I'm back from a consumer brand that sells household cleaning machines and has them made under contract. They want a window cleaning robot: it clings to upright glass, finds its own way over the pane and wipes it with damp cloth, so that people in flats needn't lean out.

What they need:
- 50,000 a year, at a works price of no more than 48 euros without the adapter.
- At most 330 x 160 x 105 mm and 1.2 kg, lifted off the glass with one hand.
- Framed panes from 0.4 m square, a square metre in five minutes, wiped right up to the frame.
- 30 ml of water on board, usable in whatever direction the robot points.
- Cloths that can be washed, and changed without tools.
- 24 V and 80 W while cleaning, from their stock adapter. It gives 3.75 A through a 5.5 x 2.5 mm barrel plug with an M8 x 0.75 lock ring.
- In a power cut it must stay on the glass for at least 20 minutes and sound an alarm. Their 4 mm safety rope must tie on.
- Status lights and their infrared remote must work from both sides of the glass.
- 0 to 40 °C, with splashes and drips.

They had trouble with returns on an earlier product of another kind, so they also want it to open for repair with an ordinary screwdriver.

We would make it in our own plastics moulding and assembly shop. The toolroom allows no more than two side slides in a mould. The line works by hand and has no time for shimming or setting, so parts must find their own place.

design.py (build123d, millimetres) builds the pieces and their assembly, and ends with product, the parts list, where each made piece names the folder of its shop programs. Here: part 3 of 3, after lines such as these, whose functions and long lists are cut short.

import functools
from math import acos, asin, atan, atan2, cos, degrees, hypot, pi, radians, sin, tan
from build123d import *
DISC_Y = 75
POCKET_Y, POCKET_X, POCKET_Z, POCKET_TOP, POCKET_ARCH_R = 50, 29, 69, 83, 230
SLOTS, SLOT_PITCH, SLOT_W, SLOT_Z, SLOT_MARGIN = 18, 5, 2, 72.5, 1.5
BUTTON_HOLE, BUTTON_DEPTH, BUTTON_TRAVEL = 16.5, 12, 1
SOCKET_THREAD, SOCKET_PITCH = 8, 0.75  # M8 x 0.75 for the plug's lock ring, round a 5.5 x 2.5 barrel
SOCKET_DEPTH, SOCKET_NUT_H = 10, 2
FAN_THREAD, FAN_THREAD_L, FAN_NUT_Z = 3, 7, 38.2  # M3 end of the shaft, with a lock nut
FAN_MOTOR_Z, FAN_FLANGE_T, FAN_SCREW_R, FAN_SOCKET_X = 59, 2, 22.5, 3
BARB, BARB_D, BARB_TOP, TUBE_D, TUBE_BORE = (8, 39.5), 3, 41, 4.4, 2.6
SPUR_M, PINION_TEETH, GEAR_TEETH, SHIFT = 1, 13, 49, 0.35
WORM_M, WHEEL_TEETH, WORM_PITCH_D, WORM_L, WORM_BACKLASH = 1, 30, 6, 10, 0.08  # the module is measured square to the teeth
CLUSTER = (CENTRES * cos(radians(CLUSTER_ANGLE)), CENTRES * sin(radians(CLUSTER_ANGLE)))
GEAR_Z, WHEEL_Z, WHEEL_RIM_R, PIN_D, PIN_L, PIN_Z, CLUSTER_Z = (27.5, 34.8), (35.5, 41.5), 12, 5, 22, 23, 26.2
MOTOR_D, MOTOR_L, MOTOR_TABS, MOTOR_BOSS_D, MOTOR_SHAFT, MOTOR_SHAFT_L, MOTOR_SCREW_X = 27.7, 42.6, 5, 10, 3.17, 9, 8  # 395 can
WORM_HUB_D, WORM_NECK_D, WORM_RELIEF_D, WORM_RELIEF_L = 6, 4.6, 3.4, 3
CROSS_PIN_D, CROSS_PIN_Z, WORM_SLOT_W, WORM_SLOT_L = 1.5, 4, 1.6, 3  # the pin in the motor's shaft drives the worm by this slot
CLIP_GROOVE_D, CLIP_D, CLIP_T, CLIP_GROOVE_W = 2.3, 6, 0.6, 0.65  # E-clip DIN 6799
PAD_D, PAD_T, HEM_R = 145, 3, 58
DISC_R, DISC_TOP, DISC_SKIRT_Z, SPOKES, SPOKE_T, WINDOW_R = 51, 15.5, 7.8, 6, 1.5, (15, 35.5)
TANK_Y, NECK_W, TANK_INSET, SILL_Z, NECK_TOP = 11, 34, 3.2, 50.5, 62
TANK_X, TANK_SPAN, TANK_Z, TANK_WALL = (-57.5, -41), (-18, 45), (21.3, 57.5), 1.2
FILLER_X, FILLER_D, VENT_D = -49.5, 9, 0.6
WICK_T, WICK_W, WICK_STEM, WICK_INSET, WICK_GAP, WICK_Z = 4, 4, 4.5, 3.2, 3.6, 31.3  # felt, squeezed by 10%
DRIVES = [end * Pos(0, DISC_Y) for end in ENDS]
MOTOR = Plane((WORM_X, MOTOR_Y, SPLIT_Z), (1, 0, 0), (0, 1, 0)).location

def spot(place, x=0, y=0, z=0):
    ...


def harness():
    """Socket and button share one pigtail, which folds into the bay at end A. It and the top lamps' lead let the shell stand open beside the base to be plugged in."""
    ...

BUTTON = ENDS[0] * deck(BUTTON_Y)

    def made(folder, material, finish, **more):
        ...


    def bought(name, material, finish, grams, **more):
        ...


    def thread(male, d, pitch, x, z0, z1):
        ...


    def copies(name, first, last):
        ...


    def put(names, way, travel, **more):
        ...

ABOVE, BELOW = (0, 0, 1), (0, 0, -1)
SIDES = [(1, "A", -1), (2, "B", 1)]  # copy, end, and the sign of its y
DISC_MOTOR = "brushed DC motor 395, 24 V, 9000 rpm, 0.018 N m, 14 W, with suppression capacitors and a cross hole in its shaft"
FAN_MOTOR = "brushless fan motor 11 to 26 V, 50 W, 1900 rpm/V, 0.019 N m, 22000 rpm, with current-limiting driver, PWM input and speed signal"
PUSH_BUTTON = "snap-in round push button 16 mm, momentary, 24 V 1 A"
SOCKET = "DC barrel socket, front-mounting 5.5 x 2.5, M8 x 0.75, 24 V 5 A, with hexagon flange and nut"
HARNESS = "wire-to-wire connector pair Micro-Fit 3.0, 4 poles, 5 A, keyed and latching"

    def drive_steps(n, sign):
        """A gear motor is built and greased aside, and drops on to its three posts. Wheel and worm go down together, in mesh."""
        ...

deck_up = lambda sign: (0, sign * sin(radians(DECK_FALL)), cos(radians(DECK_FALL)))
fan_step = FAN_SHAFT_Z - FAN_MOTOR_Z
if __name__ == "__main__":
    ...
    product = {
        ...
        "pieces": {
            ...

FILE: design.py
            "Gear case": made("gear_case", "PA6-GF30", "dark grey plastic"),
            "Gear lid": made("gear_lid", "PA6-GF30", "dark grey plastic"),
            "Motor plate": made("motor_plate", "galvanised steel DX51D", "zinc steel"),
            "Worm": made("worm", "free-cutting steel 11SMnPb30", "steel"),
            "Cluster gear": made("cluster_gear", "acetal (POM)", "white plastic"),
            "Output gear": made("output_gear", "PA6", "#e8e2cc plastic"),
            "Disc seal": made("disc_seal", "foam", "black foam"),
            "Slip film": made("slip_film", "PET", "#303030 plastic"),
            "Drive disc": made("drive_disc", "ABS", "black plastic"),
            "Pad ring": made("pad_ring", "PP", "black plastic"),
            "Pad": made("pad", "fabric", "#b5b2a7 fabric"),  # cut round and sewn with an elastic hem
            "Power button body": bought(PUSH_BUTTON, "PA6", "black plastic", 3),
            "Power button cap": bought(PUSH_BUTTON, "ABS", "white plastic", 0.6),
            "Power socket": bought(SOCKET, "brass, nickel-plated", "nickel", 5, threads=[thread(True, SOCKET_THREAD, SOCKET_PITCH, 0, 0, -SOCKET_DEPTH)]),
            "Socket nut": bought(SOCKET, "brass, nickel-plated", "nickel", 0.9, threads=[thread(False, SOCKET_THREAD, SOCKET_PITCH, 0, 0, SOCKET_NUT_H)]),
            "Harness socket": bought(HARNESS, "PA6", "black plastic", 1),
            "Harness plug": bought(HARNESS, "PA6", "black plastic", 0.9),
            "Atomiser": bought("ultrasonic piezo mesh atomiser 10 mm, 160 kHz, 1.5 W, in a silicone ring", "silicone", "white rubber", 1),
            "Fan motor stator": bought(FAN_MOTOR, "zinc alloy", "zinc alloy", 24),
            "Fan motor windings": bought(FAN_MOTOR, "copper on silicon steel", "copper", 32),
            "Fan motor driver": bought(FAN_MOTOR, "FR4", "green plastic", 5),
            "Fan motor rotor": bought(FAN_MOTOR, "steel", "zinc steel", 42, threads=[thread(True, FAN_THREAD, 0.5, 0, fan_step, fan_step - FAN_THREAD_L)]),
            "Impeller nut": {"bought": "ISO10511 M3"},
            "Pressure tube": bought("silicone tube 2.6 x 4.4, 75 long", "silicone", "white rubber", 0.9, tube=TUBE_D),
            "Pressure sensor": bought("pressure sensor XGZP6859D, -10 to 0 kPa, I2C, 3.3 V", "PPS", "black plastic", 0.4),
            "Battery": bought("lithium polymer battery pack 14.8 V 0.85 Ah, 12.6 Wh, with balancing protection board and thermistor", "cells in shrink sleeve", "#2a62b8 plastic", 80),
            "Disc motor": bought(DISC_MOTOR, "steel", "zinc steel", 90, threads=[thread(False, 2.5, 0.45, side * MOTOR_SCREW_X, 0, -3.5) for side in (-1, 1)]),
            "Disc motor shaft": bought(DISC_MOTOR, "steel", "steel", 1),
            "Cross pin": {"bought": f"ISO2338 {CROSS_PIN_D}x{WORM_HUB_D}"},
            "Worm bearing inner ring": {"bought": "BEARING 623"},
            "Worm bearing outer ring": {"bought": "BEARING 623"},
            "Worm clip": {"bought": f"DIN6799 {CLIP_GROOVE_D}"},
            "Cluster pin": {"bought": f"ISO2338 {PIN_D}x{PIN_L}"},
            "Bearing inner ring": {"bought": "BEARING 6801"},
            "Bearing outer ring": {"bought": "BEARING 6801"},
            **{name: {"bought": "TAPPING 2.9x9.5"} for name in ("Disc screw", "Case screw", "Board screw", "Tank screw", "Fan motor screw")},
            **{name: {"bought": "TAPPING 2.9x13"} for name in ("Fan screw", "Gearbox screw")},
            "Indicator screw": {"bought": "TAPPING 2.2x6.5"},
            "Motor screw, thread lock": {"bought": "ISO7045 M2.5x4"},
        },
        "bodies": {
            "body": ["Base-1"],
            **{f"disc {end}": [f"{name}-{n}" for name in ("Output gear", "Drive disc", "Disc screw", "Pad ring", "Pad")] + copies("Bearing inner ring", 2 * n - 1, 2 * n) for n, end, _ in SIDES},
            **{f"cluster {end}": [f"Cluster gear-{n}"] for n, end, _ in SIDES},
            **{f"worm {end}": [f"{name}-{n}" for name in ("Disc motor shaft", "Cross pin", "Worm", "Worm bearing inner ring", "Worm clip")] for n, end, _ in SIDES},
            "fan": ["Fan motor rotor-1", "Impeller-1", "Impeller shroud-1", "Impeller nut-1"],
            "button": ["Power button cap-1"],
        },
        "joins": [
            *[[name, "Shell-1", "glue"] for name in ("Badge-1", "Indicator window-1", "Label-1")],
            *[[name, "Base-1", "glue"] for name in ("Lamp window-1", "Battery tape-1", *copies("Gearbox gasket", 1, 2), *copies("Disc seal", 1, 2))],
            ["Battery-1", "Battery tape-1", "glue"],
            ["Chamber gasket-1", "Chamber cover-1", "glue"],
            ["Power button body-1", "Shell-1", "snap"],
            ["Harness socket-1", "Base-1", "press"],
            ["Harness plug-1", "Harness socket-1", "snap"],
            ["Tank lid-1", "Water tank-1", "weld"],
            ["Tank plug-1", "Water tank-1", "press"],  # its stem seals, and a bead keeps it in
            ["Atomiser-1", "Water tank-1", "press"],
            ["Impeller shroud-1", "Impeller-1", "weld"],
            ["Impeller-1", "Fan motor rotor-1", "press"],  # the fit centres it, the flat drives it and the nut keeps it on
            ["Pressure sensor-1", "Main board-1", "solder"],
            ["Pressure tube-1", "Pressure sensor-1", "press"],
            ["Pressure tube-1", "Chamber cover-1", "press"],
            *[join for n, _, _ in SIDES for join in (
                [f"Slip film-{n}", f"Disc seal-{n}", "glue"],
                [f"Cross pin-{n}", f"Disc motor shaft-{n}", "press"],
                [f"Motor plate-{n}", f"Gear case-{n}", "press"],  # between the crush ribs
                [f"Cluster pin-{n}", f"Gear case-{n}", "press"],  # a light fit; the floors of its two blind holes keep the pin in
                [f"Cluster pin-{n}", f"Gear lid-{n}", "press"],
                [f"Bearing outer ring-{2 * n - 1}", f"Gear case-{n}", "press"],
                [f"Bearing outer ring-{2 * n}", f"Gear lid-{n}", "press"],
                [f"Bearing inner ring-{2 * n - 1}", f"Output gear-{n}", "press"],
                [f"Pad ring-{n}", f"Drive disc-{n}", "snap"],
            )],
        ],
        "joints": [
            *[joint for n, end, sign in SIDES for joint in (
                {"name": f"disc {end}", "type": "hinge", "on": "body", "moves": f"disc {end}", "at": spot(DRIVES[n - 1], z=sum(GEAR_Z) / 2), "axis": [0, 0, 1]},
                {"name": f"cluster {end}", "type": "hinge", "on": "body", "moves": f"cluster {end}", "at": spot(DRIVES[n - 1], *CLUSTER, WHEEL_Z[0]), "axis": [0, 0, 1]},
                {"name": f"worm {end}", "type": "hinge", "on": "body", "moves": f"worm {end}", "at": spot(DRIVES[n - 1] * MOTOR), "axis": [0, sign, 0]},
            )],
            {"name": "fan", "type": "hinge", "on": "body", "moves": "fan", "at": [0, 0, FAN_MOTOR_Z + 10], "axis": [0, 0, 1]},
            {"name": "button", "type": "slide", "on": "body", "moves": "button", "at": spot(BUTTON), "axis": [-v for v in deck_up(-1)], "range": [0, BUTTON_TRAVEL]},
        ],
        # the motor drives the worm, the worm the cluster and the cluster the disc; the couples are written from the disc back
        "couples": [couple for n, end, _ in SIDES for couple in (
            {"follows": f"cluster {end}", "drive": f"disc {end}", "ratio": -GEAR_TEETH / PINION_TEETH, "between": [f"Cluster gear-{n}", f"Output gear-{n}"]},
            {"follows": f"worm {end}", "drive": f"cluster {end}", "ratio": -WHEEL_TEETH, "between": [f"Worm-{n}", f"Cluster gear-{n}"]},
        )],
        # Discs: 0.018 N m x 113 x 0.65 (greased worm on a ball bearing, and the spur gears) = 1.3 N m; the bridges' limit of 1.32 A gives 2.2 N m; 67 rpm.
        #        Wiping takes 0.5 x 32 N x 61 mm on the ring's land and 0.16 N m at the seal, 1.14 N m in all; the rating holds up to a friction of 0.58
        # Fan: 50 W in; 2.8 kPa at a leak of 3 l/s, which falls off across the land and draws each pad to the glass with 32 N. The peak is for starting only.
        #      On the battery it takes 19 W at 16000 rpm: 1.5 kPa and 17 N a pad for 20 minutes, against a weight of 10.7 N
        "drives": [
            *[{"joint": f"disc {end}", "by": [f"Disc motor-{n}", f"Disc motor shaft-{n}"], "rated": 1.3, "peak": 2.2, "speed": 400} for n, end, _ in SIDES],
            {"joint": "fan", "by": ["Fan motor stator-1", "Fan motor rotor-1"], "rated": 0.019, "peak": 0.04, "speed": 132000},
        ],
        "tools": [{"on": "Water tank-1", "at": [sum(TANK_X) / 2, TANK_Y, 40], "payload_kg": 0.03}],
        # Rails
        #   VM     the adapter's 24 V, 3.75 A, through socket, harness plug, supply plug, 5 A fuse and diodes that let nothing flow back; in a power cut the
        #          14.8 V battery, through a 3 A fuse, a MOSFET and a diode. The rail holds that MOSFET on by itself, and the button can turn it on; the controller
        #          lets it go once adapter and fan are off, so a stored robot draws nothing. Under 20 V the controller stops the discs and sounds the buzzer.
        #          Walking: fan 2.1 A, wiping disc 0.8 A, standing disc 0.2 A (a quarter duty), mist and logic 0.08 A = 3.2 A, 76 W.
        #          At most: the fan's driver takes no more than 2.1 A, and the controller holds the two discs together to 1.5 A by their shunts = 3.7 A.
        #          The charger, 0.24 A to 16.8 V, pauses while the fan runs.
        #   +3V3   step-down converter, 0.1 A: controller, gyroscope, pressure sensor, lamps and infrared receivers; the magnetic buzzer takes 0.1 A more while it sounds.
        # Loads
        #   disc motors A and B: a bridge with a shunt each, 0.8 A rated and 1.32 A peak, on two leads from the plugs "motor A" and "motor B"
        #   fan: its own driver, on four leads from the plug "fan" (supply, ground, PWM, speed signal); it runs on if the controller lets go of PWM
        #   atomiser: the third bridge and a coil, on two leads from the plug "mist"
        #   button: a controller input, on two leads; it starts and stops the drives. No emergency stop: a stopped fan drops the robot.
        #   indicator boards: controller pins, on six leads each; battery: three leads, the third its thermistor
        "cables": harness(),
        "order": [
            {"put": ["Base-1"]},
            put(copies("Disc seal", 1, 2) + ["Lamp window-1"], BELOW, 10), put(copies("Slip film", 1, 2), BELOW, 10), put(copies("Gearbox gasket", 1, 2), ABOVE, 35),
            put("Indicator board-2", ABOVE, 30), put(copies("Indicator screw", 3, 4), ABOVE, 30),
            {"put": ["Nozzle plate-1"], "path": [[8, 0, 0], [0, 0, 35]]},
            {"group": "tank lid", "steps": [{"put": ["Tank lid-1"]}, put("Wick-1", (-1, 0, 0), 10)]},
            {"group": "tank", "steps": [{"put": ["Water tank-1"]}, put("@tank lid", (1, 0, 0), 20), put("Atomiser-1", (-1, 0, 0), 12)]},
            put("@tank", ABOVE, 40), put(copies("Tank screw", 1, 2), ABOVE, 45),
            *[step for n, _, sign in SIDES for step in drive_steps(n, sign)],
            {"group": "cover", "steps": [{"put": ["Chamber cover-1"]}, put("Chamber gasket-1", BELOW, 10)]},
            put("@cover", ABOVE, 40),
            {"group": "impeller", "steps": [{"put": ["Impeller-1"]}, put("Impeller shroud-1", BELOW, 15)]},
            {"group": "fan", "steps": [{"put": ["Fan housing-1"]}, put([f"Fan motor {part}-1" for part in ("stator", "windings", "driver", "rotor")], ABOVE, 25),
                                       put(copies("Fan motor screw", 1, 3), ABOVE, 35), put("@impeller", BELOW, 20), put("Impeller nut-1", BELOW, 15)]},
            put("@fan", ABOVE, 35), put(copies("Fan screw", 1, 4), ABOVE, 60),
            {"group": "board", "steps": [{"put": ["Main board-1"]}, put("Pressure sensor-1", ABOVE, 15)]},
            put("@board", ABOVE, 40), put(copies("Board screw", 1, 3), ABOVE, 40), put("Pressure tube-1", ABOVE, 55),
            put("Battery tape-1", ABOVE, 40), put("Battery-1", ABOVE, 40),
            # the leads are plugged in and pressed into the combs from above; then the shell's pigtail goes into its socket, and the shell is turned over on to the base
            put("Harness socket-1", ABOVE, 40), put("Harness plug-1", ABOVE, 20),
            {"group": "top", "steps": [{"put": ["Shell-1"]}, put("Power socket-1", ABOVE, 25), put("Socket nut-1", BELOW, 35),
                                       put(["Power button body-1", "Power button cap-1"], deck_up(-1), 25), put("Indicator board-1", BELOW, 35),
                                       put(copies("Indicator screw", 1, 2), BELOW, 35), put(["Badge-1", "Indicator window-1", "Label-1"], ABOVE, 25)]},
            put("@top", ABOVE, 60), put(copies("Case screw", 1, 6), BELOW, 45),
            put(copies("Drive disc", 1, 2), BELOW, 15), put(copies("Disc screw", 1, 2), BELOW, 15),
            *[step for n, _, _ in SIDES for step in (  # the pad is pulled over its ring by its elastic hem
                {"group": f"pad {n}", "steps": [{"put": [f"Pad ring-{n}"]}, {"put": [f"Pad-{n}"], "in_place": "opened"}]},
                put(f"@pad {n}", BELOW, 20),
            )],
            put("Tank plug-1", ABOVE, 12),
        ],
        "show": [
            {"move": {"button": BUTTON_TRAVEL}, "seconds": 0.4},
            {"move": {"button": 0, "fan": 1440}, "seconds": 0.6},
            {"light": True, "seconds": 0.2},
            {"move": {"fan": 5760, "disc A": -30, "disc B": -420}, "seconds": 1.2, "steady": True},
            {"move": {"fan": 10080, "disc A": 390, "disc B": -390}, "seconds": 1.2, "steady": True},
            {"move": {"fan": 14400, "disc A": 360, "disc B": -810}, "seconds": 1.2, "steady": True},
            {"move": {"fan": 18720, "disc A": 780, "disc B": -780}, "seconds": 1.2, "steady": True},
        ],
        "spec": {
            "size": [PAD_D, 2 * DISC_Y + PAD_D, 90], "grams": 1095, "volts": 24, "watts": 80, "celsius": [0, 40],
            "loads": [{"joint": f"disc {end}", "newton_metres": 2.2} for _, end, _ in SIDES],
            "flows": [
                # air is drawn through either pad, its disc, the chamber and the fan, and leaves by the 18 vents; "bar" is suction, and "bore" is asked of one vent
                *[{"of": "air", "bar": 0.028, "in": [0, sign * (DISC_Y - 30), DISC_SKIRT_Z], "out": [POCKET_X + 2, SLOT_PITCH / 2, SLOT_Z + 4], "bore": 1.5} for _, _, sign in SIDES],
                # water runs from the filler to the wick, which carries it on to the mesh; the flow ends at the wick
                {"of": "water", "bar": 0.004, "in": [FILLER_X, TANK_Y, NECK_TOP - 7], "out": [TANK_X[1] - WICK_W - 2, TANK_Y, WICK_Z + WICK_T / 2 + 2], "bore": 4},
            ],
        },
    }
